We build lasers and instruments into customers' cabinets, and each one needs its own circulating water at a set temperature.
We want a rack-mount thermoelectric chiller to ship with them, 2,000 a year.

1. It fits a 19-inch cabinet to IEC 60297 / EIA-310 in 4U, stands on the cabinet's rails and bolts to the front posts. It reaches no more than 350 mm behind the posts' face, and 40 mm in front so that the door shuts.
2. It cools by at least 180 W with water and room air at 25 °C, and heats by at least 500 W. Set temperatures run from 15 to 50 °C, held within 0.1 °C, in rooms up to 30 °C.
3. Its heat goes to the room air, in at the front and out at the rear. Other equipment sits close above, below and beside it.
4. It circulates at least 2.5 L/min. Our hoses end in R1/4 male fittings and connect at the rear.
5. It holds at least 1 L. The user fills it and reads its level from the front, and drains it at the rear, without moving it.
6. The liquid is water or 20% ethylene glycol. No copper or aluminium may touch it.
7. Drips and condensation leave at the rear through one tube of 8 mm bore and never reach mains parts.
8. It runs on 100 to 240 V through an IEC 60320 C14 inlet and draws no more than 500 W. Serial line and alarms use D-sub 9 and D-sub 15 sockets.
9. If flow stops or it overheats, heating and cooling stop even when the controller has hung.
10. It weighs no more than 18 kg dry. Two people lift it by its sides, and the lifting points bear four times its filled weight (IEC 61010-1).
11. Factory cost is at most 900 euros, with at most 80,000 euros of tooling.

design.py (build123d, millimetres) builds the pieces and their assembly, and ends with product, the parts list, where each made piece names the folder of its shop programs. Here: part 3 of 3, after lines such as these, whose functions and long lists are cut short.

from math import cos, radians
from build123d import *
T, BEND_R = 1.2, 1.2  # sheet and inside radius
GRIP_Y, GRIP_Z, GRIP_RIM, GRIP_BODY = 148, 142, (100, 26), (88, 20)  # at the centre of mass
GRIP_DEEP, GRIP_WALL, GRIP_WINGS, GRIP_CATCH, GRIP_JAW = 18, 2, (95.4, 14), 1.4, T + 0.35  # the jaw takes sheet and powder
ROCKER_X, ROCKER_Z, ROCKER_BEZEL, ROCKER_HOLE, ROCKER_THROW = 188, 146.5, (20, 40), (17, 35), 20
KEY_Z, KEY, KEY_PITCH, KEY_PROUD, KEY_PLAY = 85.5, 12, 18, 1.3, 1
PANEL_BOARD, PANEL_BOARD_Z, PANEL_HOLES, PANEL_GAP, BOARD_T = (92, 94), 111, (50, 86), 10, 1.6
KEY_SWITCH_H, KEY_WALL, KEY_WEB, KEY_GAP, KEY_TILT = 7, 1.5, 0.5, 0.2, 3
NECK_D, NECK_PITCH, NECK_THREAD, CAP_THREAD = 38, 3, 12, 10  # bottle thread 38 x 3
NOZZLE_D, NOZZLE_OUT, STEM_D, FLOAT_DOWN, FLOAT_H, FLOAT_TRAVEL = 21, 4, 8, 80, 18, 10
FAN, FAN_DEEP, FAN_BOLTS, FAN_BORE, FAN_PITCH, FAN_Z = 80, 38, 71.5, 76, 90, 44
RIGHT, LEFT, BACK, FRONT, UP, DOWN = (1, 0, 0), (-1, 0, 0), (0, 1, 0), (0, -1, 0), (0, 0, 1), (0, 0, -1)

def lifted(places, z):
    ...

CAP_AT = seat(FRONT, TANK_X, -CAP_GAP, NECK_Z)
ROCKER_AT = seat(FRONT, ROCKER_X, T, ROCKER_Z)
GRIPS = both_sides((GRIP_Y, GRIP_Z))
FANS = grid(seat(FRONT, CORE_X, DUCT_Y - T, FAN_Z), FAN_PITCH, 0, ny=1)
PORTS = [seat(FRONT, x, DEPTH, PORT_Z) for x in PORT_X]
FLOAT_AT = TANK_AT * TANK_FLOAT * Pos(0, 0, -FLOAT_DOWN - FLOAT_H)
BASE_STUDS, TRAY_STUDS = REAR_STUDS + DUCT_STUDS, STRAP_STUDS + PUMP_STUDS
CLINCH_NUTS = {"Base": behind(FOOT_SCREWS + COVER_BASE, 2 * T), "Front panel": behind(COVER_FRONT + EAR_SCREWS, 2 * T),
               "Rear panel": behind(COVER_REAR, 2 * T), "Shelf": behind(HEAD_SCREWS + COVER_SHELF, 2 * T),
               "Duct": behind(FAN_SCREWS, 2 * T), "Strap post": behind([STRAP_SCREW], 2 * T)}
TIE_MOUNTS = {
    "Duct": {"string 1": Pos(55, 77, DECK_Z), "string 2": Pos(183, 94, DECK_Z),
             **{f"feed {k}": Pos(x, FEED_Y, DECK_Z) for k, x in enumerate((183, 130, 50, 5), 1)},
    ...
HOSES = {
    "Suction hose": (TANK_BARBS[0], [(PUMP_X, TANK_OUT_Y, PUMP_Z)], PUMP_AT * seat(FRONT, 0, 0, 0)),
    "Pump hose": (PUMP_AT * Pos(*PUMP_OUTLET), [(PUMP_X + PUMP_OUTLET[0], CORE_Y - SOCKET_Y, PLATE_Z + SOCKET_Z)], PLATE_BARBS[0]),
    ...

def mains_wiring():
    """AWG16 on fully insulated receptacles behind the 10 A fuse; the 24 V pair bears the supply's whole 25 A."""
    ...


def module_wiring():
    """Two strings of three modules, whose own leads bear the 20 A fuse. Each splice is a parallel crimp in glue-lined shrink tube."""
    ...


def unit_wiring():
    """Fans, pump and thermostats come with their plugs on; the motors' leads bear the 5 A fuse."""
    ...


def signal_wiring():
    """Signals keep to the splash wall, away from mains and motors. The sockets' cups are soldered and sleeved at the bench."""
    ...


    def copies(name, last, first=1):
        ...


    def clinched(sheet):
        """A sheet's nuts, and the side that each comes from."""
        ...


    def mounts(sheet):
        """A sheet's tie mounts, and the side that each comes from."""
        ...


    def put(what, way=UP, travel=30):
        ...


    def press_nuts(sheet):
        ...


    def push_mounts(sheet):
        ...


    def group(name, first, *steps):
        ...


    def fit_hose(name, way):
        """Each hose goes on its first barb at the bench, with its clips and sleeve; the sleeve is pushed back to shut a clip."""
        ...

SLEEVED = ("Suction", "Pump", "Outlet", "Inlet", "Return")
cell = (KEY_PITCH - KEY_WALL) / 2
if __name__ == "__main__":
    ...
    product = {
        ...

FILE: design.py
        "bodies": {"case": [], "cap": ["Fill cap-1", "Cap gasket-1"], "rocker": ["Rocker-1"], "float": ["Float-1"],
                   "rotor 1": ["Fan rotor-1"], "rotor 2": ["Fan rotor-2"]},
        "joins": [
            *[[c, "Base-1", "press"] for c in copies("Stud", len(BASE_STUDS)) + copies("Tray stud", 4)],
            *[[c, f"{sheet}-1", "press"] for sheet in CLINCH_NUTS for c in clinched(sheet)],
            *[[c, "Rear panel-1", "press"] for c in copies("Earth stud", 2) + copies("Bracket stud", 2) + copies("Inlet nut", 2)],
            *[[c, "Front panel-1", "press"] for c in copies("Board standoff", 4)],
            *[[c, "Shelf-1", "press"] for c in copies("Board standoff", 8, 5)],
            *[[c, "Duct-1", "press"] for c in copies("Shelf standoff", 4) + copies("Fan stud", 4) + copies("Clip stud", 2)],
            ["Cap gasket-1", "Fill cap-1", "press"],
            ["Level seal-1", "Tank-1", "snap"],  # it goes in slack, and the switch's nut swells it behind the wall
            *[[c, "Cover-1", "snap"] for c in copies("Side grip", 2)],
            *[[c, "Shelf-1", "snap"] for c in ["Power switch-1", *copies("Grommet", 4)]],
            *[[c, f"{sheet}-1", "snap"] for sheet in TIE_MOUNTS for c in mounts(sheet)],
            *[[c, "Liquid plate-1", "braze"] for c in ["Plate lid-1", "Sensor well-1", *copies("Plate barb", 2)]],  # nickel foil, in vacuum
            *[[c, "Tank-1", "weld"] for c in ["Tank vent-1", *copies("Spigot", 3)]],  # spin welds
            *[[f"{name} sleeve-1", f"{name} hose-1", "glue"] for name in SLEEVED],  # their ends are sealed against damp air
            ["Drain hose-1", "Spigot-3", "press"],
            *[[c, "Panel board-1", "solder"] for c in ["LCD module-1", *copies("Key switch", 5)]],
            *[[f"Hose clip-{2 * k + n}", f"{name}-1", "clamp"] for k, name in enumerate(HOSES) for n in (1, 2)],
            ["Overlay-1", "Front panel-1", "glue"], ["Tank pad-1", "Drip tray-1", "glue"],  # these and the foams are self-adhesive
            ["Lid foam-1", "Plate lid-1", "glue"], ["Top foam-1", "Lid foam-1", "glue"], ["Supply collar-1", "Front panel-1", "glue"],
            *[[f"{name} foam-1", "Liquid plate-1", "glue"] for name in ("Edge", "End", "Corner")],
            *[[c, "Heat sink-1", "glue"] for c in copies("Lead seal", 6)],
        ],
        "joints": [
            {"name": "cap", "type": "screw", "on": "case", "moves": "cap", "at": CAP_AT.position, "axis": FRONT,
             "pitch": NECK_PITCH, "range": [0, 2520], "comes_out": True},  # free after three turns; the rest lifts it off
            {"name": "power", "type": "hinge", "on": "case", "moves": "rocker", "at": ROCKER_AT.position, "axis": LEFT,
             "range": [0, ROCKER_THROW], "holds_by": ["Power switch-1", "Rocker-1"]},
            {"name": "level", "type": "slide", "on": "case", "moves": "float", "at": FLOAT_AT.position,
             "axis": DOWN, "range": [0, FLOAT_TRAVEL], "holds_by": "load"},
            *[{"name": f"fan {k}", "type": "hinge", "on": "case", "moves": f"rotor {k}", "at": p.position, "axis": FRONT}
              for k, p in enumerate(lifted(FANS, FAN_DEEP / 2), 1)],
        ],
        "stops": [{"joint": "cap", "at": 0, "between": ["Cap gasket-1", "Tank-1"]},
                  *[{"joint": "level", "at": end, "between": ["Float-1", "Level switch-1"]} for end in (0, FLOAT_TRAVEL)]],
        "limbs": [{"name": f"{name} key", "of": "Keypad-1", "at": (x, cell, PANEL_GAP - T), "axis": RIGHT, "range": [0, KEY_TILT],
                   "box": [(x - cell, -cell, KEY_SWITCH_H), (x + cell, cell, PANEL_GAP + KEY_PROUD)]}
                  for name, x in zip(("tune", "select", "enter", "down", "up"), range(-2 * KEY_PITCH, 3 * KEY_PITCH, KEY_PITCH))],
        "harnesses": [*mains_wiring(), *module_wiring(), *unit_wiring(), *signal_wiring()],
        "order": [
            group("plate", "Liquid plate-1", put("Plate lid-1"), put(copies("Plate barb", 2), LEFT), put("Sensor well-1", BACK)),
            group("tank", "Tank-1", put("Spigot-1", RIGHT), put(copies("Spigot", 3, 2), BACK), put("Tank vent-1"),
                  put(["Level switch-1", "Level seal-1", "Float-1"], UP, 140),
                  *fit_hose("Drain", BACK), *fit_hose("Suction", RIGHT), put("Pump-1", BACK, 90)),
            group("post", "Strap post-1", *press_nuts("Strap post")),

            group("core", "Duct-1", put(copies("Shelf standoff", 4), DOWN), *press_nuts("Duct"), put(copies("Fan stud", 4), BACK),
                  put(copies("Clip stud", 2), LEFT), *push_mounts("Duct"),
                  put("Heat sink-1", DOWN, 100), put(copies("Sink screw", 4)), put("Thermostat-2"),
                  put(copies("Peltier module", 6)), put("Vapour gasket-1"), put(copies("Lead seal", 6)), put("@plate"),
                  put(copies("Insulating bush", 8)), put(copies("Conical washer", 8)), put(copies("Clamp screw", 8)),
                  put("Sensor-1", BACK), put("Thermostat-1"), put(["Edge foam-1", "End foam-1", "Corner foam-1"]), put("Lid foam-1"),
                  put(copies("Cable clip", 2), RIGHT), put(copies("Nut", 15, 14), RIGHT),
                  put("Air baffle-1", FRONT), *push_mounts("Air baffle"),
                  put(["Fan-1", "Fan rotor-1"], FRONT, 70), put(["Fan-2", "Fan rotor-2"], FRONT, 70), put(copies("Fan screw", 4), FRONT, 70),
                  *fit_hose("Pump", LEFT), *fit_hose("Outlet", LEFT)),
            group("rear", "Rear panel-1", *press_nuts("Rear panel"), put(copies("Inlet nut", 2), FRONT),
                  put(copies("Earth stud", 2) + copies("Bracket stud", 2), BACK),
                  *[put(copies(f"Earth {name}", k + 1, k), FRONT) for name, k in (("washer", 1), ("lug", 1), ("washer", 3), ("nut", 1))],
                  *[put(f"{name}-{k}", way, 50) for k in (1, 2, 3) for name, way in (("Port", BACK), ("Port washer", FRONT), ("Port nut", FRONT))],
                  put("Flow bracket-1", FRONT), put(copies("Nut", 13, 12), FRONT), put("Drain valve-1", BACK, 50), put("Drain plug-1", BACK),
                  *fit_hose("Inlet", FRONT), put("Flow switch-1", UP, 60), put(copies("Rear screw", 2), LEFT), *fit_hose("Return", UP)),
            group("shelf", "Shelf-1", *press_nuts("Shelf"), put(copies("Board standoff", 8, 5), DOWN),
                  put(copies("Grommet", 3)), put("Grommet-4", LEFT), *push_mounts("Shelf"),
                  put(["Power switch-1", "Rocker-1"], FRONT, 40), put("Power supply-1", UP, 70), put(copies("Supply screw", 4), DOWN)),
            group("display", "Panel board-1", put(copies("Key switch", 5), FRONT), put(["LCD module-1", "LCD glass-1"], FRONT), put("Keypad-1", FRONT)),
            # the front's nuts and standoffs go in before its powder coat
            group("front", "Front panel-1", *press_nuts("Front panel"), put(copies("Board standoff", 4), FRONT),
                  put(["Overlay-1", *copies("Handle", 2)], FRONT), put(copies("Handle backer", 2), BACK, 50),
                  put(["Supply collar-1", *copies("Handle screw", 4)], BACK), put("@display", BACK, 50), put(copies("Board screw", 4), BACK)),
            {"put": ["Base-1"]}, *press_nuts("Base"), put(copies("Stud", len(BASE_STUDS)) + copies("Tray stud", 4), DOWN),
            put("Drip tray-1"), put(["Tank pad-1", "Pump pad-1"]), put("@tank", UP, 180), put("@post", UP, 180), put(copies("Nut", 11, 9)),
            put("Tank strap-1", UP, 180), put(["Strap screw-1", "Nut-8"]),
            put("@core", UP, 180), put(copies("Nut", 7, 4)), put("Top foam-1"),
            put("@rear", BACK, 100), put(copies("Washer", 3)), put(copies("Nut", 3)),
            {"put": ["@shelf"], "path": [[0, 0, 10], [-2, 0, 0], [0, 0, 70]]}, put(copies("Shelf screw", 4)),
            put("Drive board-1", UP, 70), put(copies("Board screw", 8, 5)),
            put("Mains inlet-1", BACK, 60), put(copies("Inlet screw", 2), BACK),
            put(["Serial socket-1", "Alarm socket-1"], FRONT), put(copies("Jack screw", 4), BACK),
            put("@front", FRONT, 70), put(copies("Front screw", 5), FRONT), put("Cover-1", UP, 180),
            put(["Side grip-1", "Rack ear-1", *copies("Cover screw", 5)], RIGHT), put(copies("Ear screw", 3), RIGHT),
            put(["Side grip-2", "Rack ear-2", *copies("Cover screw", 9, 6)], LEFT), put(copies("Ear screw", 6, 4), LEFT),
            group("cap", "Fill cap-1", put("Cap gasket-1", BACK)), put("@cap", FRONT),
        ],
        "show": [{"move": {"power": ROCKER_THROW}, "seconds": 0.4}, {"move": {"cap": 2520}, "seconds": 1.4}, {"move": {"cap": 0}, "seconds": 1.4},
                 {"move": {"power": 0}, "seconds": 0.4}, {"light": True, "seconds": 0.5},
                 {"move": {"down key": KEY_TILT}, "seconds": 0.2}, {"move": {"down key": 0}, "seconds": 0.2},
                 {"move": {"fan 1": 2880, "fan 2": 2880}, "seconds": 2, "steady": True}],
        "fills": [{"in": "Tank-1", "of": "water", "litres": 1.3}],
        "spec": {"size": [482.6, 376, 176], "grams": 15000, "volts": 230, "watts": 440, "ip": 20, "bar": 1, "range_c": [15, 50], "ambient": 30,
                 "meets": ["water", "ethylene glycol"],
                 "wetted": [*[f"{name}-1" for name in ("Tank", "Drain valve", "Drain plug", "Tank vent", "Fill cap", "Cap gasket", "Level switch", "Level seal", "Float",
                                                      "Pump", "Liquid plate", "Plate lid", "Sensor well", "Flow switch", *HOSES)],
                            *copies("Spigot", 3), *copies("Plate barb", 2), *copies("Port", 3)],
                 "mates": [["Rack ear-1", "rack 19"], ["Rack ear-2", "rack 19"], *[[c, "Rc1/4"] for c in copies("Port", 3) + ["Drain valve-1"]],
                           ["Mains inlet-1", "IEC 60320 C14"], ["Serial socket-1", "D-sub 9"], ["Alarm socket-1", "D-sub 15"]],
                 "loads": [{"in": "Liquid plate-1", "bar": 3}, *[{"on": c, "newtons": 150, "way": FRONT} for c in copies("Handle", 2)],
                           *[{"on": f"Side grip-{k}", "newtons": 340, "way": UP, "at": p.position + (0, 0, GRIP_BODY[1] / 2 - GRIP_WALL)}
                             for k, p in enumerate(lifted(GRIPS, -7), 1)]],  # IEC 61010-1: four times the weight, for a minute
                 "flows": [{"of": "water", "bar": 1, "in": PORTS[1].position, "out": PORTS[0].position, "bore": 6}]},
    }
